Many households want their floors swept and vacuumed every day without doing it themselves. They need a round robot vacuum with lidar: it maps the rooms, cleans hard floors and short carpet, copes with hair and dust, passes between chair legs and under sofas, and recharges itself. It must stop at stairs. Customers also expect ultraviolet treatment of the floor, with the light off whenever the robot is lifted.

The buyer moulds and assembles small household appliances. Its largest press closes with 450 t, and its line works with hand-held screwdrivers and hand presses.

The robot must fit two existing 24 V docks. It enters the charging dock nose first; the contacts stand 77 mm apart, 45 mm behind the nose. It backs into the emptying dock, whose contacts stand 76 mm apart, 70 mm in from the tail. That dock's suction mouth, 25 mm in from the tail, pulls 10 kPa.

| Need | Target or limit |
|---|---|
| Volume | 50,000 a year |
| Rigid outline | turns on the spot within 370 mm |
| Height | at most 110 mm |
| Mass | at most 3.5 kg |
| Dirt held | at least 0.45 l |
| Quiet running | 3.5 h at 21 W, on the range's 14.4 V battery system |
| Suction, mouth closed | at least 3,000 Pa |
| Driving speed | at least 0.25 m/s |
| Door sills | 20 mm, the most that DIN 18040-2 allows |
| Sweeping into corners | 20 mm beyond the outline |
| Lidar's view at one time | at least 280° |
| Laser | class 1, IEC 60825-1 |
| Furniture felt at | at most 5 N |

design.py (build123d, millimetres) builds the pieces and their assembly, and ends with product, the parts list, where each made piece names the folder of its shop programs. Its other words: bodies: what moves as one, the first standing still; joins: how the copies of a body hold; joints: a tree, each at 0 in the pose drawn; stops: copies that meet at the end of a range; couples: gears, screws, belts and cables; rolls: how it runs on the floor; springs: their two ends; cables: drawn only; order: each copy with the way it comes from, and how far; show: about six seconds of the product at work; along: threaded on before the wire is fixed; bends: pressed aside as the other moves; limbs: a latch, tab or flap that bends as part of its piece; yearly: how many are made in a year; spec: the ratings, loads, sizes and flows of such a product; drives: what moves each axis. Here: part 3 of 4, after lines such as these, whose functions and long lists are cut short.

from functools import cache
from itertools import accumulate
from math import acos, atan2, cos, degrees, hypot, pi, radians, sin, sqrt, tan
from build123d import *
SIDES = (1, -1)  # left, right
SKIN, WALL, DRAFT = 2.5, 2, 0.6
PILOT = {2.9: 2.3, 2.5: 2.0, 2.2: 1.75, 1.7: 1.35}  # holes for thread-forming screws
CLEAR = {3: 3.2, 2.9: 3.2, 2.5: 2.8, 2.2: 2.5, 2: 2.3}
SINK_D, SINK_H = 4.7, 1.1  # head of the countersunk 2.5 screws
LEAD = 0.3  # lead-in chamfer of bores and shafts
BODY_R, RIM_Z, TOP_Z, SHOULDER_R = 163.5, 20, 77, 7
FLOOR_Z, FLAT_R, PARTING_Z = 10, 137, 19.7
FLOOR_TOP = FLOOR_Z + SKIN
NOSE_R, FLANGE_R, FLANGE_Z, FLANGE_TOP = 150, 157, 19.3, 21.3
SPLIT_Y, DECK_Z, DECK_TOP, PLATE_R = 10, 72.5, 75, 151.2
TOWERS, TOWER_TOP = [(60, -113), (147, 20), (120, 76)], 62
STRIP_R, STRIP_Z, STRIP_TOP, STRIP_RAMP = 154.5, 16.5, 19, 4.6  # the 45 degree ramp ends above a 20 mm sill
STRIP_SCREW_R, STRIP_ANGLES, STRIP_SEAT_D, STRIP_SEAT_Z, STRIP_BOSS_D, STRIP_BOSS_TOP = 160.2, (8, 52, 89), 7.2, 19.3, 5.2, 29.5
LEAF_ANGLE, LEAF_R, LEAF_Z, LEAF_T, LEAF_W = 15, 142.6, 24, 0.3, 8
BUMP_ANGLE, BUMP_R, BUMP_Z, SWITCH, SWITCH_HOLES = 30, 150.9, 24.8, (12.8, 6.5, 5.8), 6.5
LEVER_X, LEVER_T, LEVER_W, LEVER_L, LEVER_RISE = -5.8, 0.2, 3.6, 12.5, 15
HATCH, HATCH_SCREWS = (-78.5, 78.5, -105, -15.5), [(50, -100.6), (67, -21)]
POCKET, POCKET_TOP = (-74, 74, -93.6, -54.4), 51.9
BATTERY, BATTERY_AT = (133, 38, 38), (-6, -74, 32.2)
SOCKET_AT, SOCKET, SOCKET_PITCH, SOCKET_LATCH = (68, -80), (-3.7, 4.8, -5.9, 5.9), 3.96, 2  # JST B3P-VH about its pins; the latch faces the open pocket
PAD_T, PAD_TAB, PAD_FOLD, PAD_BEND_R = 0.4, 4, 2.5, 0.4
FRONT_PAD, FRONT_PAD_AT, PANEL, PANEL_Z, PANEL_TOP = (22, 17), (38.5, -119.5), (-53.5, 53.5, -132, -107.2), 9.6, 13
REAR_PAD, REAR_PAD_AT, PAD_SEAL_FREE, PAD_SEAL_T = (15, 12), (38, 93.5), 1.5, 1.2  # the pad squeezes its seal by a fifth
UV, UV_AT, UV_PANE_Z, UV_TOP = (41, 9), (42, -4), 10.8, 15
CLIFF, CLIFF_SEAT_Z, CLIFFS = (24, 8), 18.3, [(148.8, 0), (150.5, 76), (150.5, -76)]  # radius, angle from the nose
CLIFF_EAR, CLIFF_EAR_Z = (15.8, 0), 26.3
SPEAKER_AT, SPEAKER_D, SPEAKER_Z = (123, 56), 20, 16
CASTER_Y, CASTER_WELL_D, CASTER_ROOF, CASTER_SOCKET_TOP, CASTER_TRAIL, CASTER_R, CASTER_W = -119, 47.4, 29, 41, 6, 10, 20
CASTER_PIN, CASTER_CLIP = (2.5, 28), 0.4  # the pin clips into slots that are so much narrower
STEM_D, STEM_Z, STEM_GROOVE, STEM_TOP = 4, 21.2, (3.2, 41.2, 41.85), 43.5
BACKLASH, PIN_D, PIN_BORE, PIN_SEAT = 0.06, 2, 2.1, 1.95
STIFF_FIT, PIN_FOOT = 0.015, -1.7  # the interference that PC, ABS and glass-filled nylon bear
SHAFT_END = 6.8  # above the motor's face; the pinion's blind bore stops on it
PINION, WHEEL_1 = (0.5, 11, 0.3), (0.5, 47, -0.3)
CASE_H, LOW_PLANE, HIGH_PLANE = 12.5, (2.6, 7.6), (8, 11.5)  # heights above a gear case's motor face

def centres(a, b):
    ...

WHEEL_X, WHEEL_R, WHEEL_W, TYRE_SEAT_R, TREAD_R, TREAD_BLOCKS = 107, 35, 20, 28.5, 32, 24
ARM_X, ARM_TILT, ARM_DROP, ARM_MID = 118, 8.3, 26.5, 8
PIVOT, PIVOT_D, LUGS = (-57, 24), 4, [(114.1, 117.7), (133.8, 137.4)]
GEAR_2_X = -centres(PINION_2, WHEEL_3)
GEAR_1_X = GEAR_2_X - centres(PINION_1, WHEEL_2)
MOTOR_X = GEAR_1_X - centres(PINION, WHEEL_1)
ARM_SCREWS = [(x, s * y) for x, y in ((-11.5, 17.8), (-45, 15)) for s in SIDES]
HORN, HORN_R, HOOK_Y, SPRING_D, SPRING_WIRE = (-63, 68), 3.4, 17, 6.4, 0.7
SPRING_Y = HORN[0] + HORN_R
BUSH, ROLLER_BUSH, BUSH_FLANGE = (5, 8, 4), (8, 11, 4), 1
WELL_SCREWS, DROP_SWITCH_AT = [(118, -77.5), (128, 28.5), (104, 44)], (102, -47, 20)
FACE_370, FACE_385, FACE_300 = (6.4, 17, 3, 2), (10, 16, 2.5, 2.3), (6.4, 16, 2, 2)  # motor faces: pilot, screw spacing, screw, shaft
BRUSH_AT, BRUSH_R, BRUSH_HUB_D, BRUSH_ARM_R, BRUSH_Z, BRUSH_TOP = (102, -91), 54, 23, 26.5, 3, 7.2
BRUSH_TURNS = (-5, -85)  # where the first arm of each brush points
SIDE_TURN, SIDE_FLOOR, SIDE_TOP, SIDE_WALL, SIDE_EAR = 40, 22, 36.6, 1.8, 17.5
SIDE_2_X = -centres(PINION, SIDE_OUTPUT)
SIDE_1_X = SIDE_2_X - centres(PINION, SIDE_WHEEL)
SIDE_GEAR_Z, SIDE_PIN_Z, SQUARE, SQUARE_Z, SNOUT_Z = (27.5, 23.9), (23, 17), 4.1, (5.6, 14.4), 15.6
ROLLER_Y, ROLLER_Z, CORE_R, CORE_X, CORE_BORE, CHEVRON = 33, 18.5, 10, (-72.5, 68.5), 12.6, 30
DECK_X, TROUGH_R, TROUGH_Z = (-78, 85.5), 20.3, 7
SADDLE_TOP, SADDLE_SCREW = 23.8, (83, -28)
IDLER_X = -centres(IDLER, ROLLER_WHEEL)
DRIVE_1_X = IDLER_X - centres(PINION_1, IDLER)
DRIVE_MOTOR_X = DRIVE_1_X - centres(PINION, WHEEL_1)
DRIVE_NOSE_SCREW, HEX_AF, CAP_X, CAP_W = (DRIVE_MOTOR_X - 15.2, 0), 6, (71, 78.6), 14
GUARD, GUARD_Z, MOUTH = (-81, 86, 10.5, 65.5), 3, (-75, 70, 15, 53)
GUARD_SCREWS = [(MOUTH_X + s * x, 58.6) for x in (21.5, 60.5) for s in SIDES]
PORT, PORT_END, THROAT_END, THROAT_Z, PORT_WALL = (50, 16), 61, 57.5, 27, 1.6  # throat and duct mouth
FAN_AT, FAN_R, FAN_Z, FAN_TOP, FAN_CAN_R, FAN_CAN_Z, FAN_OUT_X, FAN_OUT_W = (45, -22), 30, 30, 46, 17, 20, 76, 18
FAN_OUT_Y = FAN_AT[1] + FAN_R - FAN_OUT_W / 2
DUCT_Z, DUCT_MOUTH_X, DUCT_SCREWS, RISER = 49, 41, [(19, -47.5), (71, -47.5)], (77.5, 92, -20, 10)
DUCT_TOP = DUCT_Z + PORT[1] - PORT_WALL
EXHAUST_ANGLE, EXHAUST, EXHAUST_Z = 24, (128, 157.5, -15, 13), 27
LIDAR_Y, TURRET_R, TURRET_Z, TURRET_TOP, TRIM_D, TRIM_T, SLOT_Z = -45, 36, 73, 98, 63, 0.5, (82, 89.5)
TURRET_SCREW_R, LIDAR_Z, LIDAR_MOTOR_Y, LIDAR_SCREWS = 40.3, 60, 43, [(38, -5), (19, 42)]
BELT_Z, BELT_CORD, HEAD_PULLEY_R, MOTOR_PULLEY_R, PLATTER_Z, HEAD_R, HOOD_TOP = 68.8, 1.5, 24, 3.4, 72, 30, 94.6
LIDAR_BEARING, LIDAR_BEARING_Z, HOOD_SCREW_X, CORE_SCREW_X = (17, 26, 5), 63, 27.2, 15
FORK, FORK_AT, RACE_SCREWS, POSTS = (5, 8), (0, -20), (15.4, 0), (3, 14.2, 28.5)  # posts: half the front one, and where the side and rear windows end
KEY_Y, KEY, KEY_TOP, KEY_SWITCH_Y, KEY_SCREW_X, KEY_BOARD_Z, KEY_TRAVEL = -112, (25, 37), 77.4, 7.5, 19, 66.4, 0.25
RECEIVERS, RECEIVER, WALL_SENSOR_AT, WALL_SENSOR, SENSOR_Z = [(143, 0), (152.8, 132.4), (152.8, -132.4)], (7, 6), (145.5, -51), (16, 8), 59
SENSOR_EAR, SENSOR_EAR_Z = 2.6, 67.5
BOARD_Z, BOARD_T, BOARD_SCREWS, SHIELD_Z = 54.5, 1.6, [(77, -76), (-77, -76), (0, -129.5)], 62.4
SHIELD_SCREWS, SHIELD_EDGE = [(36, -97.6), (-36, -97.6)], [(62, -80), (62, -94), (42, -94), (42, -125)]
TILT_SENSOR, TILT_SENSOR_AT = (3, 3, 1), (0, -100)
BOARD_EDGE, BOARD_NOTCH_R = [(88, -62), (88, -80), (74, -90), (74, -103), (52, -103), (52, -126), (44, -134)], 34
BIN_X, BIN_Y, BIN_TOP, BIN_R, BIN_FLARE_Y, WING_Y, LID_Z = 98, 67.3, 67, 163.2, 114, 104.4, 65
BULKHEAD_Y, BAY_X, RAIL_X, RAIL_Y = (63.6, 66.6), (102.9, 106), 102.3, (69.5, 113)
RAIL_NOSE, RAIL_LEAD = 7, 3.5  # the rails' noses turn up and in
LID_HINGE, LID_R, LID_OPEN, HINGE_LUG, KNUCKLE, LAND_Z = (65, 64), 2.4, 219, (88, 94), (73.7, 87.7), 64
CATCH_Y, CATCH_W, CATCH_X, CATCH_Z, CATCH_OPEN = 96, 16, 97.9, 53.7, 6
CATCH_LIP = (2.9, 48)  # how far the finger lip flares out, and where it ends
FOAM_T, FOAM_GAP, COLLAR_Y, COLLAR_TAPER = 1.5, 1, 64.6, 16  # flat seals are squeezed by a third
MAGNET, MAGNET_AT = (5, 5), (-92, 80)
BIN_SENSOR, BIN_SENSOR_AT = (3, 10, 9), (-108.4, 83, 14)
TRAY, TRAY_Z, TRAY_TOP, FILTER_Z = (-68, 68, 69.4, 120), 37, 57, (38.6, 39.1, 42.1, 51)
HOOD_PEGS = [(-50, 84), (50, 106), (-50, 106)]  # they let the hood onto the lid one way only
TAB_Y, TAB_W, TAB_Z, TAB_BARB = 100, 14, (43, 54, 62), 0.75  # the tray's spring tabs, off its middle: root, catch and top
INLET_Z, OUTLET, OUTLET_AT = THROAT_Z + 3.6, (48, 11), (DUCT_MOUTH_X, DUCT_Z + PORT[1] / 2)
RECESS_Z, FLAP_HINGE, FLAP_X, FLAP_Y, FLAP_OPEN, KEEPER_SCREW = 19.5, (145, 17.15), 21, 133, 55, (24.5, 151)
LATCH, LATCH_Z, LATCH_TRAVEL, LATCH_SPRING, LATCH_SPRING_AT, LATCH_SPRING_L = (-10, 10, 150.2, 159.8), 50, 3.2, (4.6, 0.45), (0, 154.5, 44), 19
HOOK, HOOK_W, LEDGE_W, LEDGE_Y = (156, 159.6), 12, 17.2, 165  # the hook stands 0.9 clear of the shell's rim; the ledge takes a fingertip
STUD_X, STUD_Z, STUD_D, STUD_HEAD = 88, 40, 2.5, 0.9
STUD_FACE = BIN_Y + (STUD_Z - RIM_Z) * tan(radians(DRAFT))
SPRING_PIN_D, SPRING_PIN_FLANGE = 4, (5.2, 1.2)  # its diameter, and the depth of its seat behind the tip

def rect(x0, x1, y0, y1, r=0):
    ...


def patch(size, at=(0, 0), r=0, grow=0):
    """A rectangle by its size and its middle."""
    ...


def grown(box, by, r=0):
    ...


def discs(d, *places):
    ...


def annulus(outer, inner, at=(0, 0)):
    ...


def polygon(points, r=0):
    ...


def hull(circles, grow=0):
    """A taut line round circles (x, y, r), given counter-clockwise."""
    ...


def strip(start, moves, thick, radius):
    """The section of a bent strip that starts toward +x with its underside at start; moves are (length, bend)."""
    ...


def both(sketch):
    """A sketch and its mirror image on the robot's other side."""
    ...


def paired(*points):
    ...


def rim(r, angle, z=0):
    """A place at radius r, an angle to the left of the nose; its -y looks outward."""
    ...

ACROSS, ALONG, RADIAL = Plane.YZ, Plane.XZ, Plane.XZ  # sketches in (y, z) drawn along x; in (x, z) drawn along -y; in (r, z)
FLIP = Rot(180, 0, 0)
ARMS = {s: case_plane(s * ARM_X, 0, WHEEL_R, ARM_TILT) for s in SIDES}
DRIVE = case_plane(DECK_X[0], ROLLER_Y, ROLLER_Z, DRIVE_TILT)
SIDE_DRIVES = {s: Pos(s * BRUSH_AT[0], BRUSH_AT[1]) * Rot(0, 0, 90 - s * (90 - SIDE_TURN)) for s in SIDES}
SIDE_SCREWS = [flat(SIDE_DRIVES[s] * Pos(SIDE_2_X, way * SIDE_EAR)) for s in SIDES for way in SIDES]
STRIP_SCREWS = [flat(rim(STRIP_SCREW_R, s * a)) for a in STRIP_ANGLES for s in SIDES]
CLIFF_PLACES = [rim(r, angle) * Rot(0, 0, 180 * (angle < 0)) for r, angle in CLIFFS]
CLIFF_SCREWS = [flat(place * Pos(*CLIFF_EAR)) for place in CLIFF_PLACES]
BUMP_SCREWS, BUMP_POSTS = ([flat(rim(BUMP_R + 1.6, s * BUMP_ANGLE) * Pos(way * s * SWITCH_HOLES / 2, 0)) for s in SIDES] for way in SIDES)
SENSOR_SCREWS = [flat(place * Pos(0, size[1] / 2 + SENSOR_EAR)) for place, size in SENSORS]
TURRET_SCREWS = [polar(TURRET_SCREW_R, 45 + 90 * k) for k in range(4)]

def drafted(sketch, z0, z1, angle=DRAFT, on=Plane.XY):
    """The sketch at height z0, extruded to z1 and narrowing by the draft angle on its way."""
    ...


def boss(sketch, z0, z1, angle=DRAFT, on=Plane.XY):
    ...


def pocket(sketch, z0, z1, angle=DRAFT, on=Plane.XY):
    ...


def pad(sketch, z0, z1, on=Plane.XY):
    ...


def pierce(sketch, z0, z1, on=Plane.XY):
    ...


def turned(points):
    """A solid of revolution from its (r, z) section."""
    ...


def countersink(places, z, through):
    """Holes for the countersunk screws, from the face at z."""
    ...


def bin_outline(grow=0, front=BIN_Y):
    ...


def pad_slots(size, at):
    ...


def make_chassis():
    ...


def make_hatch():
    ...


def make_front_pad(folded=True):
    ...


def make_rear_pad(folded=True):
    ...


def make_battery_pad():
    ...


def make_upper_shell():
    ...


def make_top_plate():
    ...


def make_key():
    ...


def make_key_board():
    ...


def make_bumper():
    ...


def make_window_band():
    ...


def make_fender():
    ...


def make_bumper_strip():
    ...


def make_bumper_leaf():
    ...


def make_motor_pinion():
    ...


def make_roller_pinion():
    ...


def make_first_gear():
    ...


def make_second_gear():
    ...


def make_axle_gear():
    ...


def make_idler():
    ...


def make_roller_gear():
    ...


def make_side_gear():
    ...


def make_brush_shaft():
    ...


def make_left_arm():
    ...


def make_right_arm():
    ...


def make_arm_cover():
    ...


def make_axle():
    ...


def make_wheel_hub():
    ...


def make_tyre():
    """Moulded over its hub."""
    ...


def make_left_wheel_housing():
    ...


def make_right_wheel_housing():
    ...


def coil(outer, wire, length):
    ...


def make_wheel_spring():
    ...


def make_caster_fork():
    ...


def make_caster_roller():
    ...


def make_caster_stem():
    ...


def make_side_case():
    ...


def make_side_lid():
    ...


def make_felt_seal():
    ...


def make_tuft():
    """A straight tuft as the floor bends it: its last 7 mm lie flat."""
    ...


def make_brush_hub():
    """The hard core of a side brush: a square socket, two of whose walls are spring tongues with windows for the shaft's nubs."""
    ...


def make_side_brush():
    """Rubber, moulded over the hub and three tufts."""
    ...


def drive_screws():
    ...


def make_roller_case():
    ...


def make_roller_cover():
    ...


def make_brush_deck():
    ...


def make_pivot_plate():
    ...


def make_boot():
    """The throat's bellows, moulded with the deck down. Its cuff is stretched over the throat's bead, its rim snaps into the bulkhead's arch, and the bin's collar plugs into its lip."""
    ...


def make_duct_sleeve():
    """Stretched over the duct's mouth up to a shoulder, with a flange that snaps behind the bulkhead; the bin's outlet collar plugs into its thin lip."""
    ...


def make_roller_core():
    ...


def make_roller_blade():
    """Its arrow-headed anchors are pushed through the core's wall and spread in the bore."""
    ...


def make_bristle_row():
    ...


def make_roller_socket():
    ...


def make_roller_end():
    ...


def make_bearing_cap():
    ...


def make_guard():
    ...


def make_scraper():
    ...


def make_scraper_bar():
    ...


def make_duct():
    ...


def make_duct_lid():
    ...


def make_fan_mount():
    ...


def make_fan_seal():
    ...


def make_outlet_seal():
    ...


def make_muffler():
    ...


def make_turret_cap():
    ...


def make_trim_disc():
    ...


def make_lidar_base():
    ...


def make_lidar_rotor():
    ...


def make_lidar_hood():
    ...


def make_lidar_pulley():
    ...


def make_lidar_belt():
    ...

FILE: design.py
# Main board


def board_outline():
    return polygon([*BOARD_EDGE, *((-x, y) for x, y in BOARD_EDGE[::-1])]) - discs(2 * BOARD_NOTCH_R, (0, LIDAR_Y))


def make_main_board():
    with BuildPart() as board:
        pad(board_outline(), 0, BOARD_T)
        pierce(discs(CLEAR[2.2], *BOARD_SCREWS, *SHIELD_SCREWS), 0, BOARD_T)
        pierce(discs(1.7, *((SOCKET_AT[0], SOCKET_AT[1] + k * SOCKET_PITCH) for k in (-1, 0, 1))), 0, BOARD_T)
    return board.part


def make_board_shield():
    foot, top = BOARD_Z + BOARD_T, SHIELD_Z + 1.2
    with BuildPart() as shield:
        plan = polygon([*SHIELD_EDGE, *((-x, y) for x, y in SHIELD_EDGE[::-1])], 3)
        boss(plan, SHIELD_Z - 1.5, top)
        pocket(polygon([(s * (x - 1.2), y + (1.2 if y < -90 else -1.2)) for s in SIDES for x, y in SHIELD_EDGE[::s]], 1.8), SHIELD_Z - 1.5, SHIELD_Z)
        boss(discs(7.4, *SHIELD_SCREWS), top, foot, 1)
        pocket(discs(5, *SHIELD_SCREWS), top, foot + 1.4, 1)
        pierce(discs(CLEAR[2.2], *SHIELD_SCREWS), foot, top)
    return shield.part


# Bin


def bin_inside(grow=0, front=1.8):
    """The plan of the dirt chamber at the lid's ledge."""
    return bin_outline(grow - 2.7, BIN_Y + front) & discs(2 * (BIN_R - 2.8 + grow))


def cap_outline(grow=0):
    return grown((LATCH[0] - 1.5, LATCH[1] + 1.5, LATCH[2] - 1.5, 170), grow)


def outlet_hole():
    return patch(OUTLET, OUTLET_AT, 1, -WALL)


def bin_cuts():
    """The side cores: inlet, outlet and contact holes in the front wall; the holes of the lid's pins."""
    holes = [patch(PORT, (0, INLET_Z), 1, -WALL), outlet_hole(), discs(STUD_D - STIFF_FIT, *paired((STUD_X, STUD_Z)))]
    return drafted(holes, -BIN_Y - 2.8, 0, 0, ALONG), *(drafted(discs(PIN_D - STIFF_FIT, LID_HINGE), s * HINGE_LUG[0], s * 200, 0, ACROSS) for s in SIDES)


def rail_side():
    (a, b), z = RAIL_Y, PARTING_Z + 0.1
    return polygon([(a, z + RAIL_LEAD), (a + RAIL_NOSE, z), (b, z), (b, z + SKIN), (a + RAIL_NOSE, z + SKIN), (a, z + RAIL_LEAD + 1.5)])


@cache
def make_bin():
    lean = lambda z: BIN_R - (z - RIM_Z) * tan(radians(DRAFT))
    outside = turned([(0, FLOOR_Z), (FLAT_R, FLOOR_Z), (BIN_R - 0.1, 19), (BIN_R, RIM_Z), (lean(BIN_TOP), BIN_TOP), (0, BIN_TOP)])
    above_floor = turned([(0, FLOOR_TOP), (FLAT_R - 0.3, FLOOR_TOP), (170, 24), (170, 70), (0, 70)])
    recess = lambda grow: polygon([(-53 - grow, 124 - grow), (53 + grow, 124 - grow), (66 + grow, 170), (-66 - grow, 170)], 3 + grow)
    roof, (x0, x1, y0, y1) = RECESS_Z + WALL, LATCH
    with BuildPart() as box:
        for end in (0, BIN_TOP):
            boss(bin_outline(), RIM_Z, end)
        add(outside, mode=Mode.INTERSECT)
        # Wings that close the shell's window, and rails
        wing = turned([(160.9, 19), (BIN_R - 0.1, 19), (BIN_R, RIM_Z), (lean(BIN_TOP), BIN_TOP), (161.35, BIN_TOP), (160.9, RIM_Z)])
        side = polygon([(WING_Y, 15), (130, 15), (130, BIN_TOP), (WING_Y + 0.5, BIN_TOP)])
        side = side.face().fillet_2d(4.6, [side.vertices().sort_by_distance((WING_Y, BIN_TOP))[0]])
        add(wing & drafted(side, -130, 130, 0, ACROSS)[0])
        (a, b), z = RAIL_Y, PARTING_Z + 0.1
        plan = polygon([(BIN_X - 1, a), (RAIL_X - 3, a), (RAIL_X, a + RAIL_NOSE), (RAIL_X, b), (BIN_X - 1, b)])
        add([solid & drafted(rail_side(), -200, 200, 0, ACROSS)[0] for solid in drafted(both(plan), z, z + 2 * RAIL_LEAD, 0)])
        # Dirt chamber, with the roof of the recess and the latch's shaft
        chamber = (drafted(bin_inside(), LID_Z, FLOOR_Z, 0.5)[0] & above_floor) - drafted(recess(WALL), FLOOR_Z, roof, 2)[0]
        add(chamber - drafted(rect(x0 - 3.5, x1 + 3.5, y0 - 3.5, 170), RIM_Z, LID_Z + 0.1, 0.5)[0], mode=Mode.SUBTRACT)
        pierce(bin_inside(1.1, -1) - cap_outline(), LAND_Z, BIN_TOP)
        pierce(both(patch((6, CATCH_W + 0.8), (BIN_X, CATCH_Y))), LAND_Z + 0.4, BIN_TOP)
        boss(discs(MAGNET[0] + 3.4, MAGNET_AT), FLOOR_TOP, FLOOR_Z + MAGNET[1] + 1.6)
        pocket(discs(MAGNET[0] + 0.16, MAGNET_AT), FLOOR_Z, FLOOR_Z + MAGNET[1] + 0.2)
        pocket(recess(0), FLOOR_Z, RECESS_Z, 2)
        pocket(grown(LATCH, 0.35), LID_Z, roof, 0.5)
        pierce(cap_outline(0.1), LID_Z, BIN_TOP)
        pocket(rect(-LEDGE_W / 2 - 0.5, LEDGE_W / 2 + 0.5, y1 - 1, 170), BIN_TOP, LATCH_Z - LATCH_TRAVEL)
        # Tapered collars that plug into boot and sleeve; lugs of the lid's hinge; barbs for its catches
        boss([patch(PORT, (0, INLET_Z), 2, 0.5), patch(OUTLET, OUTLET_AT, 2, 0.5)], -BIN_Y - 0.7, -COLLAR_Y, COLLAR_TAPER, ALONG)
        lug = discs(2 * LID_R, LID_HINGE) + rect(LID_HINGE[0], BIN_Y + 1, LAND_Z - LID_R, LAND_Z)
        for s in SIDES:
            pad(lug, s * HINGE_LUG[0], s * HINGE_LUG[1], ACROSS)
        barb = polygon([(CATCH_X + dx, CATCH_Z + dz) for dx, dz in ((-1, 0.05), (0.85, 0.05), (0.85, 0.7), (-0.4, 3.5), (-1, 3.5))])
        pad(both(barb), -CATCH_Y - CATCH_W / 4, -CATCH_Y + CATCH_W / 4, ALONG)
        # Seat of the latch's spring; dam behind the inlet; bosses of the keeper
        x, y, z = LATCH_SPRING_AT
        boss([rect(x0 - 1, x1 + 1, y - 1, y + 1), rect(-1, 1, y0 - 1, y1 + 1)], RIM_Z + 0.5, z)
        boss(discs(3.8, (x, y)), RIM_Z + 0.5, z + 3)
        boss(rect(-30, 30, 82, 83.8), FLOOR_TOP - 1, INLET_Z - PORT[1] / 2 + WALL)
        boss(discs(5.2, *paired(KEEPER_SCREW)), roof - 1, RECESS_Z + 8.5)
        pocket(discs(PILOT[2.5] + 0.05, *paired(KEEPER_SCREW)), RECESS_Z, RECESS_Z + 7.2)
        pierce(rect(2 - FLAP_X, FLAP_X - 2, FLAP_Y + 1.5, FLAP_HINGE[0] - 3.4, 1), RECESS_Z, roof)
        pierce(pad_slots(REAR_PAD, REAR_PAD_AT), FLOOR_Z, FLOOR_TOP)
        add([solid for group in bin_cuts() for solid in group], mode=Mode.SUBTRACT)
    return box.part


def lid_cuts():
    """The side cores: the hole of a hinge pin and the window of a catch."""
    window = rect(CATCH_Y - CATCH_W / 4 - 0.5, CATCH_Y + CATCH_W / 4 + 0.5, CATCH_Z, CATCH_Z + 4)
    return [drafted(discs(PIN_D + 0.15, LID_HINGE), s * KNUCKLE[0], s * 200, 0, ACROSS) + drafted(window, s * CATCH_X, s * 200, 0, ACROSS) for s in SIDES]


def make_bin_lid():
    y, z = LID_HINGE
    knuckle = discs(2 * LID_R, LID_HINGE) + polygon([(y, z), (y + LID_R, z), (y + LID_R, LID_Z), (BIN_Y + 2, LID_Z), (BIN_Y + 2, BIN_TOP), (BIN_Y + 0.6, BIN_TOP), (y - 0.3, z + LID_R - 0.1)])
    catch = lambda x: both(rect(x, CATCH_X + 1.5, CATCH_Y - CATCH_W / 2, CATCH_Y + CATCH_W / 2))
    with BuildPart() as lid:
        pad([bin_inside(0.7, 0.6) - cap_outline(0.4), *catch(BIN_X - 4)], LID_Z, BIN_TOP)
        (flare, end), x, knee = CATCH_LIP, CATCH_X, CATCH_Z - 1.5
        blade = polygon([(x, LID_Z), (x + 0.15, knee - 0.5), (x + flare, end), (x + flare + 1.3, end), (x + flare + 1.3, end + 0.4), (x + 1.4, knee), (x + 1.5, LID_Z)])
        pad(both(blade), -CATCH_Y - CATCH_W / 2, -CATCH_Y + CATCH_W / 2, ALONG)
        pad(discs(2, *HOOD_PEGS), LID_Z - 1.2, LID_Z)
        for s in SIDES:
            pad(knuckle, s * KNUCKLE[0], s * KNUCKLE[1], ACROSS)
        pierce(patch((30, 8), (0, 138), 3), BIN_TOP - 0.6, BIN_TOP)  # finger dip
        add([solid for group in lid_cuts() for solid in group], mode=Mode.SUBTRACT)
    return lid.part


def make_lid_seal():
    with BuildPart() as seal:
        pad((bin_inside(1, 0.6) - cap_outline(0.1)) - (bin_inside(-2.2, 3.6) - cap_outline(3.6)), 0, FOAM_T)
    return seal.part


def tray_windows():
    window = rect(TAB_Y - TAB_W / 2 + 2.7, TAB_Y + TAB_W / 2 - 2.7, FILTER_Z[3] + 0.5, TAB_Z[1] + 0.05)
    return [drafted(window, s * (TRAY[1] - 2.5), s * 120, 0, ACROSS) for s in SIDES]


def tab_slots():
    return drafted([f for s in SIDES for f in both(patch((3.6, 1.6), (TRAY[1] - 0.8, TAB_Y + s * (TAB_W / 2 + 0.8))))], TRAY_TOP, TAB_Z[0], 0.5)


def make_filter_tray():
    """Carries mesh, sponge and HEPA filter; it clips onto the hood, and so rises with the lid."""
    (x0, x1, y0, y1), top = TRAY, TAB_Z[2]
    with BuildPart() as tray:
        boss(rect(*TRAY), TRAY_TOP, TRAY_Z, 0.5)
        pocket(grown(TRAY, -1.6), TRAY_TOP, FILTER_Z[2], 0.5)
        pocket(grown(TRAY, -2.9), FILTER_Z[2], FILTER_Z[0], 0.5)
        pocket(rect(x0 + 1.62, x1 - 1.62, y0 - 2, y0 + 4), TRAY_TOP, FILTER_Z[3] - 1.5, 0.5)
        with BuildSketch(mode=Mode.PRIVATE) as grid:
            with Locations((0, (y0 + y1) / 2)), GridLocations(21.6, 22.6, 6, 2):
                RectangleRounded(19.4, 20.4, 1.5)
        pierce(grid.sketch, TRAY_Z, FILTER_Z[0])
        tab = polygon([(x1 - 1.6, TRAY_TOP), (x1, TRAY_TOP), (x1 + 2.6, top - 0.6), (x1 + 2.6, top), (x1 + 1.2, top)])
        pad(both(tab), -TAB_Y - TAB_W / 2, -TAB_Y + TAB_W / 2, ALONG)
        add(tab_slots() + [solid for window in tray_windows() for solid in window], mode=Mode.SUBTRACT)
    return tray.part


def filter_outline(grow=0):
    """The HEPA filter's frame, about its middle."""
    return patch((TRAY[1] - TRAY[0], TRAY[3] - TRAY[2]), r=1, grow=grow - 1.85)


def filter_layer(k):
    with BuildPart() as layer:
        pad(filter_outline(0 if k == 2 else -1.15), 0, FILTER_Z[k + 1] - FILTER_Z[k])
    return layer.part


def make_filter_seal():
    with BuildPart() as seal:
        pad(filter_outline() - filter_outline(-2.4), 0, FOAM_T)
    return seal.part


def filter_hood_window():
    return drafted(outlet_hole(), -TRAY[2] - 5, 0, 0, ALONG)


def make_filter_hood():
    """The clean side, welded under the lid; the tray presses the HEPA filter's seal against its rim."""
    middle, foot = Pos(0, (TRAY[2] + TRAY[3]) / 2), FILTER_Z[3] + FOAM_GAP
    with BuildPart() as hood:
        boss(middle * filter_outline(), foot, LID_Z)
        pocket(middle * filter_outline(-1.4), foot, LID_Z - 1.6)
        boss(both(patch((1.2, 30), (22, (TRAY[2] + TRAY[3]) / 2))), LID_Z - 1.6, FILTER_Z[3] + 5)
        x, z = TRAY[1] - 1.85, TAB_Z[1]
        barb = polygon([(x - 0.5, foot), (x, foot), (x + 0.2 + TAB_BARB, z - 0.4), (x + 0.2 + TAB_BARB, z), (x - 0.5, z)])
        pad(both(barb), -TAB_Y - TAB_W / 2 + 3, -TAB_Y + TAB_W / 2 - 3, ALONG)
        pierce(discs(2.1, *HOOD_PEGS), LID_Z - 1.6, LID_Z)
        add(filter_hood_window(), mode=Mode.SUBTRACT)
    return hood.part


def make_hood_seal():
    with BuildPart() as seal:
        pad(patch(OUTLET, r=1, grow=1) - patch(OUTLET, r=1, grow=-WALL), 0, 2 * FOAM_T)
    return seal.part


def make_filter_mesh():
    return filter_layer(0)


def make_filter_sponge():
    return filter_layer(1)


def make_hepa_filter():
    height = FILTER_Z[3] - FILTER_Z[2]
    with BuildPart() as hepa:
        add(filter_layer(2))
        pleats = [polygon([(x - 2.4, height), (x, 1.5), (x + 2.4, height)]) for x in range(-60, 61, 6)]
        pierce(pleats, -21, 21, ALONG)
    return hepa.part


def make_bin_latch():
    (_, x1, y0, y1), (a, b) = LATCH, HOOK
    top, z = LID_Z - 0.02, LATCH_Z
    with BuildPart() as latch:
        boss(rect(*LATCH), z, top, 0.5)
        pad(polygon([(a, top), (b, top), (b - 0.05, 70), (b - 0.8, 70), (a, BIN_TOP)]), -HOOK_W / 2, HOOK_W / 2, ACROSS)
        # A fingertip presses the ledge down, and draws the bin out by its raised edge
        pad(polygon([(y1 - 1, z), (LEDGE_Y, z), (LEDGE_Y - 0.1, z + 3.6), (LEDGE_Y - 1, z + 3.6), (LEDGE_Y - 1.8, z + WALL), (y1 - 1, z + WALL)]), -LEDGE_W / 2, LEDGE_W / 2, ACROSS)
        pocket([discs(5.6, LATCH_SPRING_AT[:2]), *both(rect(4.2, x1 - 1.5, y0 + 1.5, y1 - 1.8))], z, LATCH_SPRING_AT[2] + LATCH_SPRING_L, 0.5)
    return latch.part


def make_latch_spring():
    return coil(*LATCH_SPRING, LATCH_SPRING_L)


def make_latch_cap():
    with BuildPart() as cap:
        pad(cap_outline() & discs(2 * BIN_R - 1), LID_Z, BIN_TOP)
        pierce(grown((-HOOK_W / 2, HOOK_W / 2, *HOOK), 0.2), LID_Z, BIN_TOP)
    return cap.part


def make_flap():
    y, z = FLAP_HINGE
    face = RECESS_Z - 0.85
    with BuildPart() as flap:
        pad(rect(-FLAP_X, FLAP_X, FLAP_Y, y), face - WALL, face)
        pad(discs(3, FLAP_HINGE), -FLAP_X - 7, FLAP_X + 7, ACROSS)
        pad(rect(-6, 6, y, y + 3.2), z - 1.5, z - 0.5)  # tail that stops it open
    return flap.part


def make_flap_seal():
    with BuildPart() as seal:
        pad(rect(-FLAP_X + 0.5, FLAP_X - 0.5, FLAP_Y + 0.2, FLAP_HINGE[0] - 2.2, 1), 0, 1.2)
    return seal.part


def make_flap_keeper():
    (y, z), foot = FLAP_HINGE, RECESS_Z - 5.4
    with BuildPart() as keeper:
        boss(rect(-30.5, 30.5, FLAP_Y - 3, 156, 2.5), RECESS_Z, foot)
        pocket(rect(-FLAP_X - 4.2, FLAP_X + 4.2, FLAP_Y - 1, y + 2.6, 1), RECESS_Z, foot)
        pocket(rect(-FLAP_X, FLAP_X, y + 1, 154, 1), RECESS_Z, foot)
        pocket(both(rect(FLAP_X + 5.8, 28.8, FLAP_Y - 1, y - 3.4)), RECESS_Z, foot + 1.6)
        pierce(discs(3.2, FLAP_HINGE) + rect(y - 1.6, y + 1.6, z, RECESS_Z), -FLAP_X - 7.2, FLAP_X + 7.2, ACROSS)
        pocket(discs(SINK_D + 0.5, *paired(KEEPER_SCREW)), foot, RECESS_Z - WALL, 1)
        countersink(paired(KEEPER_SCREW), RECESS_Z - WALL, WALL)
    return keeper.part


def make_pad_seal():
    with BuildPart() as seal:
        pad(patch(REAR_PAD, r=3, grow=3), 0, PAD_SEAL_FREE)
        pierce(both(rect(REAR_PAD[0] / 2 - 2 * PAD_T, REAR_PAD[0] / 2, -PAD_TAB / 2, PAD_TAB / 2)), 0, PAD_SEAL_FREE)  # the squeeze closes these slits round the tabs
    return seal.part


def stud_profile():
    r = STUD_D / 2
    return [(0, -STUD_HEAD), (2.6, -STUD_HEAD), (3, -0.5), (3, 0), (r, 0), (r, 4.6), (1, 5), (0, 5)]


def make_contact_stud():
    with BuildPart() as stud:
        add(turned(stud_profile()))
    return stud.part


# Bought parts


def tapping_screw(d, length):
    head, high = {2.9: (5.5, 2.4), 2.2: (4.2, 1.8), 1.7: (3, 1.3)}[d]
    with BuildPart() as screw:
        add(turned([(0, -length), (0.1 * d, -length), (d / 2, 0.8 * d - length), (d / 2, 0), (head / 2, 0), (head / 2, 0.58 * high), (0.33 * head, high), (0, high)]))
        pierce([patch((0.55 * head, 0.6)), patch((0.6, 0.55 * head))], 0.45 * high, high)
    return screw.part


def make_race_screw():
    with BuildPart() as screw:
        add(tapping_screw(2.2, 6.5))
        pad(discs(6), 0, 0.6)
    return screw.part


def countersunk_screw(length):
    """Thread-forming, 2.5 mm; the origin is the top of the head."""
    with BuildPart() as screw:
        add(turned([(0, -length), (0.6, -length), (1.25, 1 - length), (1.25, -SINK_H - 0.05), (SINK_D / 2, -0.05), (0, -0.05)]))
        pierce([patch((2.4, 0.5)), patch((0.5, 2.4))], -0.9, 0)
    return screw.part


def pan_screw(d, length):
    head, high = {3: (5.6, 2.4), 2.5: (5, 2.1), 2: (4, 1.6)}[d]
    with BuildPart() as screw:
        add(turned([(0, -length), (d / 2, -length), (d / 2, 0), (head / 2, 0), (head / 2, 0.58 * high), (0.33 * head, high), (0, high)]))
        pierce([patch((0.55 * head, 0.6)), patch((0.6, 0.55 * head))], 0.45 * high, high)
    return screw.part


def dowel(d, length):
    with BuildPart() as pin:
        Cylinder(d / 2, length, align=(Align.CENTER, Align.CENTER, Align.MIN))
        chamfer(pin.edges().filter_by(GeomType.CIRCLE), 0.1 * d)
    return pin.part


def make_pivot_rod():
    with BuildPart() as rod:
        add(turned([(0, -24), (1.5, -24), (PIVOT_D / 2, -23), (PIVOT_D / 2, 0), (3, 0), (3, 1), (0, 1)]))
    return rod.part


def sleeve(bore, outer, length):
    with BuildPart() as part:
        pad(annulus(outer, bore), 0, length)
    return part.part


def flanged_bush(bore, outer, length):
    """The flange's face is at z = 0."""
    r, flange = outer / 2, outer / 2 + BUSH_FLANGE
    with BuildPart() as bush:
        add(turned([(bore / 2, 0), (flange, 0), (flange, BUSH_FLANGE), (r, BUSH_FLANGE), (r, length - LEAD), (r - LEAD, length), (bore / 2, length)]))
    return bush.part


def bearing_rings(bore, outer, width):
    race = bore + 0.32 * (outer - bore)
    return sleeve(bore, race, width), sleeve(race + 0.1, outer, width)


def make_e_clip():
    with BuildPart() as clip:
        pad(annulus(7, STEM_GROOVE[0]) - polygon([(0, -1.35), (5, -2.2), (5, 2.2), (0, 1.35)]), 0, 0.6)
    return clip.part

def motor_can(d, length, face):
    """A brushed motor's case with its magnets, and the board and socket at its tail; the shaft points along +z from the face at z = 0."""
    pilot, spacing, screw, shaft = face
    with BuildPart() as can:
        pad(discs(d), -length, 0)
        fillet(can.edges().group_by(Axis.Z)[-1], 1)
        pad(discs(pilot), 0, 1.7)
        pad([patch((2.4, 0.5), (0, s * 9)) for s in SIDES], -length - 1, -length)
        pad(annulus(d - 0.4, 5), -length - 2.2, -length - 1)
        pad(rect(7, 11, -4, 4), -length - 6, -length - 2.2)
        pierce(discs(d - 6), 2 - length, -4.2)
        pierce(discs(shaft + 0.06), -length, 2)
        pierce(discs(screw, (0, spacing / 2), (0, -spacing / 2)), -4, 0)
    return can.part


def motor_rotor(d, length, face, out, encoder=False):
    with BuildPart() as rotor:
        pad(discs(face[3]), -length - 5.5 * encoder, out)
        chamfer(rotor.edges().group_by(Axis.Z)[-1], LEAD)
        pad(discs(d - 6.8), 2.2 - length, -4.4)
        if encoder:
            pad(discs(12), -length - 5.5, -length - 3.3)
    return rotor.part


def make_blower():
    outlet = (FAN_OUT_W, FAN_TOP - FAN_Z)
    at, end = (FAN_OUT_Y - FAN_AT[1], (FAN_Z + FAN_TOP) / 2), FAN_OUT_X - FAN_AT[0]
    with BuildPart() as case:
        pad(discs(2 * FAN_R), FAN_Z, FAN_TOP)
        fillet(case.edges().filter_by(GeomType.CIRCLE), 3)
        pad(patch(outlet, at, 1), 0, end, ACROSS)
        pad(discs(2 * FAN_CAN_R), FAN_CAN_Z, FAN_Z)
        pad(discs(27), FAN_TOP, FAN_TOP + 2.6)
        pad(rect(-FAN_CAN_R - 4, -FAN_CAN_R + 1, -5, 5), FAN_Z - 4.5, FAN_Z)  # socket
        pierce(discs(2 * FAN_R - 3.6), FAN_Z + 1.6, FAN_TOP - 1.6)
        pierce(patch(outlet, at, 1, -1.6), 0, end, ACROSS)
        pierce(discs(24), FAN_Z + 2, FAN_TOP + 3)
        pierce(discs(3.06), FAN_CAN_Z + 1, FAN_Z + 2)
    return case.part


def make_impeller():
    with BuildPart() as impeller:
        pad(discs(3), FAN_CAN_Z + 1.1, FAN_Z + 6)
        pad(discs(48), FAN_Z + 2, FAN_Z + 3.2)
        pad([Rot(0, 0, 40 * k) * Pos(16, 0) * Rot(0, 0, 35) * patch((16, 1)) for k in range(9)], FAN_Z + 3.2, FAN_TOP - 2.4)
    return impeller.part


def make_battery():
    with BuildPart() as pack:
        pad(patch(BATTERY[1:], r=9.3), -BATTERY[0] / 2, BATTERY[0] / 2, ACROSS)
        fillet(pack.edges().group_by(Axis.X)[0] + pack.edges().group_by(Axis.X)[-1], 1.5)
    return pack.part


def make_battery_socket():
    with BuildPart() as socket:
        pad(rect(*SOCKET), BOARD_Z - 16.5, BOARD_Z)
        pad(rect(SOCKET[0] - SOCKET_LATCH, SOCKET[0], -3, 3), BOARD_Z - 16.5, BOARD_Z - 4)
    return socket.part


def make_tilt_sensor():
    with BuildPart() as sensor:
        pad(patch(TILT_SENSOR[:2]), 0, TILT_SENSOR[2])
    return sensor.part


def make_microswitch():
    length, height, width = SWITCH
    with BuildPart() as switch:
        pad(patch((length, width)), 0, height)
        pierce(patch((LEVER_T, LEVER_W), (LEVER_X + LEVER_T / 2, 0)), height - 2.5, height)
        pierce(discs(2, *paired((SWITCH_HOLES / 2, 1.6))), -width, width, ALONG)
    return switch.part


def make_switch_lever():
    with BuildPart() as lever:
        pad(strip((LEVER_X, SWITCH[1]), [(0.6, LEVER_RISE), (LEVER_L, -LEVER_RISE - 10), (0.8, 0)], LEVER_T, 1), -LEVER_W / 2, LEVER_W / 2, ALONG)
        pad(patch((LEVER_T, LEVER_W), (LEVER_X + LEVER_T / 2, 0)), SWITCH[1] - 2.5, SWITCH[1])
    return lever.part


def make_key_switch():
    with BuildPart() as switch:
        pad(patch((6, 6)), 0, 2.5)
        pierce(discs(3.3), 1.2 - KEY_TRAVEL, 2.5)
    return switch.part


def make_key_plunger():
    with BuildPart() as plunger:
        pad(discs(3.2), 1.2, 3.1)
    return plunger.part


def make_cliff_sensor():
    face = STRIP_Z + 0.3
    with BuildPart() as sensor:
        pad(patch(CLIFF), CLIFF_SEAT_Z, CLIFF_EAR_Z)
        pad(patch(CLIFF, r=1, grow=-1.2), face, CLIFF_SEAT_Z)
        pierce(discs(3.4, *paired((5, 0))), face, face + 1)
        pad(patch((8, 4)), CLIFF_EAR_Z, CLIFF_EAR_Z + 3)
        pad(hull([(*CLIFF_EAR, 2.6), (9, 0, 3)]) - discs(CLEAR[2.2], CLIFF_EAR), CLIFF_EAR_Z, CLIFF_EAR_Z + 1.4)
    return sensor.part


def infrared_module(size, eyes):
    with BuildPart() as module:
        pad(patch(size), SENSOR_Z, DECK_Z)
        pad(discs(4, *((x, SENSOR_Z + 3) for x in eyes)), size[1] / 2, size[1] / 2 + 1.2, ALONG)
        ear = (0, size[1] / 2 + SENSOR_EAR)
        pad(hull([(*ear, 2.4), (0, 0, 2.5)]) - discs(CLEAR[2.2], ear), SENSOR_EAR_Z - 1.4, SENSOR_EAR_Z)
    return module.part


def make_bin_sensor():
    with BuildPart() as sensor:
        pad(patch(BIN_SENSOR[:2]), 0, BIN_SENSOR[2])
    return sensor.part


def make_uv_pane():
    with BuildPart() as pane:
        pad(patch(UV, grow=0.9), UV_PANE_Z, UV_PANE_Z + 1)
    return pane.part


def make_uv_strip():
    with BuildPart() as lamp:
        pad(patch(UV, grow=1.7), UV_TOP - 1.6, UV_TOP)
        pad([patch((3.5, 3.5), (x, 0)) for x in (-15, -5, 5, 15)], UV_TOP - 2.8, UV_TOP - 1.6)
    return lamp.part


def make_speaker():
    with BuildPart() as speaker:
        pad(discs(SPEAKER_D), 0, 3)
        pad(discs(11), 3, 5)
    return speaker.part


def make_spring_pin():
    r, (flange, seat) = SPRING_PIN_D / 2, SPRING_PIN_FLANGE
    with BuildPart() as pin:
        add(turned([(0, -7), (1, -7), (1, -3.5), (r, -3.5), (r, -seat), (flange / 2, -seat), (flange / 2, -0.4), (1, -0.4), (0.6, 0), (0, 0)]))
    return pin.part


def make_optical_fork():
    with BuildPart() as fork:
        pad(patch(FORK, FORK_AT), LIDAR_Z - 4, BELT_Z - 2.2)
        pierce(patch((FORK[0], 2.6), FORK_AT), LIDAR_BEARING_Z + 0.4, BELT_Z)
    return fork.part


def make_fixed_coil():
    """The standing half of the rotary coupler; its stem takes the leads down through the base."""
    with BuildPart() as coupler:
        add(turned([(0, -5), (1.4, -5), (1.4, 5), (3, 5), (3, 0), (5.3, 0), (5.3, 5.8), (0, 5.8)]))
    return coupler.part


def make_range_core():
    foot, eye = PLATTER_Z + WALL, sum(SLOT_Z) / 2
    with BuildPart() as core:
        pad(rect(-18, 18, -12, 6, 2), foot, eye + 5)
        pad(rect(-17, 17, 6, 7.6), foot + 2, eye + 6)  # image sensor and processor board
        pad(discs(7, (-9, eye)), 12, 25, ALONG)  # laser
        pad(discs(9, (8, eye)), 12, 24, ALONG)  # lens
        pierce(discs(2, *paired((CORE_SCREW_X, 0))), foot, foot + 5)
    return core.part


def make_flap_spring():
    (y, z), x, wire, r = FLAP_HINGE, FLAP_X + 0.5, 0.5, 2.1
    under = RECESS_Z - 0.85 - WALL
    with BuildPart() as spring:
        pad(annulus(2 * r, 2 * (r - wire), FLAP_HINGE), x, x + 3.2, ACROSS)
        pad(polygon([(y, z - r), (y - 8, under - wire + 0.1), (y - 8, under + 0.1), (y, z - r + wire)]), x, x + wire, ACROSS)
        pad(rect(y - 8, y - 8 + wire, under - wire + 0.1, under + 0.1), x - 4, x + wire, ACROSS)
        pad(polygon([(y, z + r - wire), (y + 2.4, RECESS_Z - wire + 0.1), (y + 2.4, RECESS_Z + 0.1), (y, z + r)]), x + 3.2 - wire, x + 3.2, ACROSS)
    return spring.part


# Places of the copies

ARM_PLACES = [ARMS[s].location for s in SIDES]
DRIVE_PLACE, SIDE_PLACES, LIDAR = DRIVE.location, [SIDE_DRIVES[s] for s in SIDES], Pos(0, LIDAR_Y)
MOTOR_PLACES = [place * Pos(MOTOR_X, 0) for place in ARM_PLACES] + [DRIVE_PLACE * Pos(DRIVE_MOTOR_X, 0)]
SIDE_MOTOR_PLACES = [place * Pos(SIDE_2_X, 0, SIDE_TOP + SIDE_WALL) * Rot(0, 180, 0) for place in SIDE_PLACES]
LIDAR_MOTOR = LIDAR * Pos(0, LIDAR_MOTOR_Y, LIDAR_Z) * Rot(0, 0, -90)
WHEEL_PLACES = [ARMS[s].location * Pos(0, 0, WHEEL_X - ARM_X) * Rot(0, 0, s * ARM_TILT) for s in SIDES]
BRUSH_PLACES = [Pos(*at) * Rot(0, 0, turn) for at, turn in zip(paired(BRUSH_AT), BRUSH_TURNS)]
ROLLER = Pos(0, ROLLER_Y, ROLLER_Z)
ROWS = [ROLLER * Rot(45 + 90 * k, 0, 0) for k in range(4)]
TO_LEFT, TO_RIGHT, TO_REAR = Rot(0, 90, 0), Rot(0, -90, 0), Rot(-90, 0, 0)  # where a piece's z points
BUMP_PLACES = [rim(BUMP_R, s * BUMP_ANGLE, BUMP_Z + SWITCH[2] / 2) * Rot(90, 0, 0) for s in SIDES]
DROP_PLACES = [Pos(s * DROP_SWITCH_AT[0], *DROP_SWITCH_AT[1:]) * Rot(0, 0, 90) for s in SIDES]
LEAF_PLACES = [rim(LEAF_R, s * LEAF_ANGLE, LEAF_Z) * Rot(0, 0, -90) for s in SIDES]
KEY_PLACES = [Pos(0, KEY_Y + s * KEY_SWITCH_Y, KEY_BOARD_Z + BOARD_T) for s in SIDES]
TRAY_Y = (TRAY[2] + TRAY[3]) / 2


def down(places, z):
    """Screws that are driven from above."""
    return [Pos(x, y, z) for x, y in places]


def up(places, z):
    return [Pos(x, y, z) * FLIP for x, y in places]


if __name__ == "__main__":
    screw_long, screw, screw_short = tapping_screw(2.9, 13), tapping_screw(2.9, 9.5), tapping_screw(2.9, 6.5)
    screw_thin, screw_small = tapping_screw(2.2, 9.5), tapping_screw(2.2, 6.5)
    sunk, sunk_long, m3, m2 = countersunk_screw(8), countersunk_screw(20), pan_screw(3, 5), pan_screw(2, 4)
    pin_14, pin_16, rod, bush = dowel(PIN_D, 14), dowel(PIN_D, 16), make_pivot_rod(), flanged_bush(*BUSH)
    pinion, first_gear, second_gear, axle_gear, side_gear = make_motor_pinion(), make_first_gear(), make_second_gear(), make_axle_gear(), make_side_gear()
    arm_cover, axle, hub, tyre, wheel_spring = make_arm_cover(), make_axle(), make_wheel_hub(), make_tyre(), make_wheel_spring()
    wheel_motor, wheel_rotor = motor_can(24.4, 31, FACE_370), motor_rotor(24.4, 31, FACE_370, SHAFT_END, True)
    side_motor, side_rotor = motor_can(24.4, 19, FACE_300), motor_rotor(24.4, 19, FACE_300, SHAFT_END - 0.6)
    side_case, side_lid, brush_shaft, side_brush, tuft, felt = make_side_case(), make_side_lid(), make_brush_shaft(), make_side_brush(), make_tuft(), make_felt_seal()
    brush_hub, race_screw = make_brush_hub(), make_race_screw()
    switch, lever, leaf, cliff, receiver = make_microswitch(), make_switch_lever(), make_bumper_leaf(), make_cliff_sensor(), infrared_module(RECEIVER, [0])
    front_pad, rear_pad, pad_seal, stud, spring_pin = make_front_pad(), make_rear_pad(), make_pad_seal(), make_contact_stud(), make_spring_pin()
    pane, uv_strip, battery_pad, pivot_plate = make_uv_pane(), make_uv_strip(), make_battery_pad(), make_pivot_plate()
    blade, bristles, key_switch, plunger = make_roller_blade(), make_bristle_row(), make_key_switch(), make_key_plunger()
    lidar_inner, lidar_outer = bearing_rings(*LIDAR_BEARING)
    roller_inner, roller_outer = bearing_rings(3, 7, 3)
    assembly = Compound(children=[
        Location() * make_chassis(),  # Chassis-1
        Location() * make_upper_shell(),  # Upper shell-1
        Location() * make_top_plate(),  # Top plate-1
        *[place * screw for place in up(paired(*TOWERS), TOWER_TOP - WALL)],  # Shell screw
        Location() * make_hatch(),  # Hatch-1
        *[place * sunk for place in up(paired(*HATCH_SCREWS), FLOOR_Z)],  # Hatch screw
        Pos(*BATTERY_AT) * make_battery(),  # Battery-1
        *[Pos(*BATTERY_AT[:2], z) * battery_pad for z in (FLOOR_TOP, POCKET_TOP - 1)],  # Battery pad
        Pos(*SOCKET_AT) * make_battery_socket(),  # Battery socket-1
        *[place * front_pad for place in down(paired(FRONT_PAD_AT), PANEL_Z)],  # Front pad
        *[Pos(*at) * pane for at in paired(UV_AT)],  # UV pane
        *[Pos(*at) * uv_strip for at in paired(UV_AT)],  # UV strip
        *[place * cliff for place in CLIFF_PLACES],  # Cliff sensor
        *[place * screw_small for place in down(CLIFF_SCREWS, CLIFF_EAR_Z + 1.4)],  # Cliff screw
        *[rim(*at) * receiver for at in RECEIVERS],  # Dock receiver
        rim(*WALL_SENSOR_AT) * infrared_module(WALL_SENSOR, [-4, 4]),  # Wall sensor-1
        *[place * screw_small for place in up(SENSOR_SCREWS, SENSOR_EAR_Z - 1.4)],  # Sensor screw
        Pos(*BIN_SENSOR_AT) * make_bin_sensor(),  # Bin sensor-1
        Pos(*SPEAKER_AT, SPEAKER_Z) * make_speaker(),  # Speaker-1
        *[Pos(s * STUD_X, STUD_FACE - STUD_HEAD, STUD_Z) * TO_REAR * spring_pin for s in SIDES],  # Spring pin
        Pos(0, 0, BOARD_Z) * make_main_board(),  # Main board-1
        Pos(*TILT_SENSOR_AT, BOARD_Z + BOARD_T) * make_tilt_sensor(),  # Tilt sensor-1
        Location() * make_board_shield(),  # Board shield-1
        *[place * screw_thin for place in down(BOARD_SCREWS, BOARD_Z + BOARD_T) + down(SHIELD_SCREWS, BOARD_Z + BOARD_T + 1.4)],  # Board screw
        Pos(0, KEY_Y) * make_key(),  # Key-1
        Pos(0, KEY_Y, KEY_BOARD_Z) * make_key_board(),  # Key board-1
        *[place * key_switch for place in KEY_PLACES],  # Key switch
        *[place * plunger for place in KEY_PLACES],  # Key plunger
        *[place * screw_small for place in up(paired((KEY_SCREW_X, KEY_Y)), KEY_BOARD_Z)],  # Key screw
        Location() * make_bumper(),  # Bumper-1
        Location() * make_window_band(),  # Window band-1
        Location() * make_fender(),  # Fender-1
        Location() * make_bumper_strip(),  # Bumper strip-1
        *[place * sunk for place in up(STRIP_SCREWS, STRIP_SEAT_Z)],  # Strip screw
        *[place * leaf for place in LEAF_PLACES],  # Bumper leaf
        *[place * Pos(0, 0, LEAF_T) * screw_short for place in LEAF_PLACES],  # Leaf screw
        *[place * switch for place in BUMP_PLACES + DROP_PLACES],  # Microswitch
        *[place * lever for place in BUMP_PLACES + DROP_PLACES],  # Switch lever
        *[place * tapping_screw(1.7, 10) for place in down(BUMP_SCREWS, BUMP_Z + SWITCH[2])],  # Switch screw
        Location() * make_left_wheel_housing(),  # Left wheel housing-1
        Location() * make_right_wheel_housing(),  # Right wheel housing-1
        *[place * screw for place in down(paired(*WELL_SCREWS), FLANGE_TOP + 2.4)],  # Housing screw
        ARM_PLACES[0] * make_left_arm(),  # Left arm-1
        ARM_PLACES[1] * make_right_arm(),  # Right arm-1
        *[place * arm_cover for place in ARM_PLACES],  # Arm cover
        *[place * Pos(x, y, CASE_H + WALL) * sunk for place in ARM_PLACES for x, y in ARM_SCREWS],  # Arm screw
        *[Pos(s * LUGS[1][1], *PIVOT) * Rot(0, s * 90, 0) * rod for s in SIDES],  # Pivot rod
        *[Pos(s * (ARM_X + ARM_MID), SPRING_Y, HORN[1]) * TO_REAR * wheel_spring for s in SIDES],  # Wheel spring
        *[place * wheel_motor for place in MOTOR_PLACES[:2]],  # Wheel motor
        *[place * wheel_rotor for place in MOTOR_PLACES[:2]],  # Wheel rotor
        MOTOR_PLACES[2] * motor_can(27.7, 38, FACE_385),  # Roller motor-1
        MOTOR_PLACES[2] * motor_rotor(27.7, 38, FACE_385, SHAFT_END),  # Roller rotor-1
        *[place * Pos(0, s * FACE_370[1] / 2, WALL) * m3 for place in MOTOR_PLACES[:2] for s in SIDES],  # Motor screw
        *[MOTOR_PLACES[2] * Pos(0, s * FACE_385[1] / 2, WALL) * pan_screw(2.5, 5) for s in SIDES],  # Roller motor screw
        MOTOR_PLACES[2] * make_roller_pinion(),  # Roller pinion-1
        *[place * pinion for place in MOTOR_PLACES[:2] + [place * Pos(0, 0, -0.6) for place in SIDE_MOTOR_PLACES]],  # Motor pinion
        *[place * Pos(centres(PINION, WHEEL_1), 0) * first_gear for place in MOTOR_PLACES],  # First gear
        *[place * Pos(GEAR_2_X, 0) * second_gear for place in ARM_PLACES],  # Second gear
        *[place * axle_gear for place in ARM_PLACES],  # Axle gear
        *[place * Pos(x, 0, PIN_FOOT) * pin_16 for place in ARM_PLACES for x in (GEAR_1_X, GEAR_2_X)],  # Gear pin
        *[place * seat * bush for place in ARM_PLACES for seat in (Pos(0, 0, WALL) * FLIP, Pos(0, 0, CASE_H))],  # Axle bush
        *[place * axle for place in ARM_PLACES],  # Axle
        *[place * hub for place in WHEEL_PLACES],  # Wheel hub
        *[place * tyre for place in WHEEL_PLACES],  # Tyre
        Pos(0, CASTER_Y) * make_caster_fork(),  # Caster fork-1
        Pos(0, CASTER_Y) * make_caster_stem(),  # Caster stem-1
        Pos(0, CASTER_Y, STEM_GROOVE[1]) * make_e_clip(),  # Caster clip-1
        Pos(0, CASTER_Y - CASTER_TRAIL, CASTER_R) * TO_LEFT * make_caster_roller(),  # Caster roller-1
        Pos(-CASTER_PIN[1] / 2, CASTER_Y - CASTER_TRAIL, CASTER_R) * TO_LEFT * dowel(*CASTER_PIN),  # Caster pin-1
        *[place * side_case for place in SIDE_PLACES],  # Side case
        *[place * side_lid for place in SIDE_PLACES],  # Side lid
        *[place * screw_long for place in down(SIDE_SCREWS, SIDE_TOP + SIDE_WALL)],  # Side screw
        *[place * side_motor for place in SIDE_MOTOR_PLACES],  # Side motor
        *[place * side_rotor for place in SIDE_MOTOR_PLACES],  # Side rotor
        *[place * Pos(0, s * FACE_300[1] / 2, t) * m2 for place, t in zip([*SIDE_MOTOR_PLACES, LIDAR_MOTOR], (SIDE_WALL, SIDE_WALL, WALL)) for s in SIDES],  # Small motor screw
        *[place * Pos(x, 0, z) * side_gear for place in SIDE_PLACES for x, z in zip((SIDE_1_X, SIDE_2_X), SIDE_GEAR_Z)],  # Side gear
        *[place * Pos(SIDE_1_X, 0, SIDE_PIN_Z[0]) * pin_14 for place in SIDE_PLACES],  # Long side pin
        *[place * Pos(SIDE_2_X, 0, SIDE_PIN_Z[1]) * pin_14 for place in SIDE_PLACES],  # Short side pin
        *[place * Rot(0, 0, 45) * brush_shaft for place in SIDE_PLACES],  # Brush shaft
        *[place * Pos(0, 0, SNOUT_Z - 1) * felt for place in SIDE_PLACES],  # Felt seal
        *[place * brush_hub for place in BRUSH_PLACES],  # Brush hub
        *[place * side_brush for place in BRUSH_PLACES],  # Side brush
        *[place * Rot(0, 0, 120 * k) * tuft for place in BRUSH_PLACES for k in range(3)],  # Tuft
        Location() * make_brush_deck(),  # Brush deck-1
        *[place * pivot_plate for place in down(paired(SADDLE_SCREW), SADDLE_TOP)],  # Pivot plate
        *[place * screw for place in down(paired(SADDLE_SCREW), SADDLE_TOP + 1)],  # Pivot screw
        DRIVE_PLACE * make_roller_case(),  # Roller case-1
        DRIVE_PLACE * make_roller_cover(),  # Roller cover-1
        *[DRIVE_PLACE * Pos(x, y, CASE_H + WALL) * sunk_long for x, y in drive_screws()[:2]],  # Drive screw
        DRIVE_PLACE * Pos(*DRIVE_NOSE_SCREW, CASE_H + WALL) * sunk,  # Cover screw-1
        *[DRIVE_PLACE * Pos(x, 0) * pin_14 for x in (DRIVE_1_X, IDLER_X)],  # Drive pin
        DRIVE_PLACE * Pos(IDLER_X, 0) * make_idler(),  # Idler-1
        DRIVE_PLACE * make_roller_gear(),  # Roller gear-1
        DRIVE_PLACE * Pos(0, 0, WALL) * FLIP * flanged_bush(*ROLLER_BUSH),  # Roller bush-1
        ROWS[0] * make_roller_core(),  # Roller core-1
        *[place * blade for place in ROWS[::2]],  # Roller blade
        *[place * bristles for place in ROWS[1::2]],  # Bristle row
        DRIVE_PLACE * Pos(0, 0, DECK_X[0] - CORE_X[0]) * FLIP * make_roller_socket(),  # Roller socket-1
        ROLLER * Pos(CORE_X[1], 0) * TO_RIGHT * make_roller_end(),  # Roller end-1
        ROLLER * Pos(CORE_X[1] - 5.5, 0) * TO_LEFT * dowel(3, 12),  # Roller pin-1
        ROLLER * Pos(CAP_X[0], 0) * TO_LEFT * roller_inner,  # Roller bearing inner-1
        ROLLER * Pos(CAP_X[0], 0) * TO_LEFT * roller_outer,  # Roller bearing outer-1
        ROLLER * Pos(CAP_X[0], 0) * TO_LEFT * make_bearing_cap(),  # Bearing cap-1
        Location() * make_guard(),  # Guard-1
        Location() * make_scraper(),  # Scraper-1
        Location() * make_scraper_bar(),  # Scraper bar-1
        *[place * sunk for place in up(GUARD_SCREWS, GUARD_Z)],  # Guard screw
        Pos(0, THROAT_END, THROAT_Z) * TO_REAR * make_boot(),  # Boot-1
        Pos(OUTLET_AT[0], PORT_END, OUTLET_AT[1]) * TO_REAR * make_duct_sleeve(),  # Duct sleeve-1
        Pos(*FAN_AT) * make_blower(),  # Blower-1
        Pos(*FAN_AT) * make_impeller(),  # Impeller-1
        Pos(*FAN_AT) * make_fan_mount(),  # Fan mount-1
        Pos(*FAN_AT, FAN_TOP) * make_fan_seal(),  # Fan seal-1
        Pos(FAN_OUT_X, FAN_OUT_Y, (FAN_Z + FAN_TOP) / 2) * ACROSS.location * make_outlet_seal(),  # Outlet seal-1
        Location() * make_duct(),  # Duct-1
        Location() * make_duct_lid(),  # Duct lid-1
        *[place * screw for place in down(DUCT_SCREWS, DUCT_Z + WALL)],  # Duct screw
        Rot(0, 0, EXHAUST_ANGLE) * Pos(EXHAUST[1] - 11, sum(EXHAUST[2:]) / 2, (DUCT_TOP + EXHAUST_Z + PORT_WALL) / 2) * ACROSS.location * make_muffler(),  # Muffler-1
        LIDAR * make_turret_cap(),  # Turret cap-1
        LIDAR * Pos(0, 0, TURRET_TOP - TRIM_T) * make_trim_disc(),  # Trim disc-1
        *[LIDAR * place * sunk for place in down(TURRET_SCREWS, DECK_TOP)],  # Turret screw
        LIDAR * make_lidar_base(),  # Lidar base-1
        *[LIDAR * place * screw for place in up(paired(*LIDAR_SCREWS), LIDAR_Z)],  # Lidar screw
        LIDAR_MOTOR * motor_can(24.4, 12.5, FACE_300),  # Lidar motor-1
        LIDAR_MOTOR * motor_rotor(24.4, 12.5, FACE_300, BELT_Z + 1 - LIDAR_Z),  # Lidar motor rotor-1
        LIDAR * Pos(0, LIDAR_MOTOR_Y) * make_lidar_pulley(),  # Lidar pulley-1
        LIDAR * Pos(0, 0, BELT_Z) * make_lidar_belt(),  # Lidar belt-1
        LIDAR * Pos(0, 0, LIDAR_BEARING_Z) * lidar_inner,  # Lidar bearing inner-1
        LIDAR * Pos(0, 0, LIDAR_BEARING_Z) * lidar_outer,  # Lidar bearing outer-1
        *[LIDAR * place * race_screw for place in down(paired(RACE_SCREWS), LIDAR_BEARING_Z + LIDAR_BEARING[2])],  # Race screw
        LIDAR * Pos(0, 0, LIDAR_BEARING_Z) * make_fixed_coil(),  # Fixed coil-1
        LIDAR * Pos(0, 0, LIDAR_BEARING_Z) * sleeve(11.4, 14, 5),  # Turning coil-1
        LIDAR * make_optical_fork(),  # Optical fork-1
        LIDAR * make_lidar_rotor(),  # Lidar rotor-1
        LIDAR * make_range_core(),  # Range core-1
        *[LIDAR * place * pan_screw(2, 6) for place in up(paired((CORE_SCREW_X, 0)), PLATTER_Z)],  # Core screw
        LIDAR * make_lidar_hood(),  # Lidar hood-1
        *[LIDAR * place * screw_small for place in up(paired((HOOD_SCREW_X, 0)), PLATTER_Z)],  # Hood screw
        Location() * make_bin(),  # Bin-1
        Pos(*MAGNET_AT, FLOOR_Z + 0.2) * dowel(*MAGNET),  # Bin magnet-1
        Location() * make_bin_lid(),  # Bin lid-1
        Pos(0, 0, LID_Z - FOAM_T) * make_lid_seal(),  # Lid seal-1
        *[Pos(s * HINGE_LUG[1], *LID_HINGE) * Rot(0, -s * 90, 0) * pin_16 for s in SIDES],  # Lid pin
        Location() * make_filter_tray(),  # Filter tray-1
        Pos(0, TRAY_Y, FILTER_Z[0]) * make_filter_mesh(),  # Filter mesh-1
        Pos(0, TRAY_Y, FILTER_Z[1]) * make_filter_sponge(),  # Filter sponge-1
        Pos(0, TRAY_Y, FILTER_Z[2]) * make_hepa_filter(),  # HEPA filter-1
        Pos(0, TRAY_Y, FILTER_Z[3]) * make_filter_seal(),  # Filter seal-1
        Location() * make_filter_hood(),  # Filter hood-1
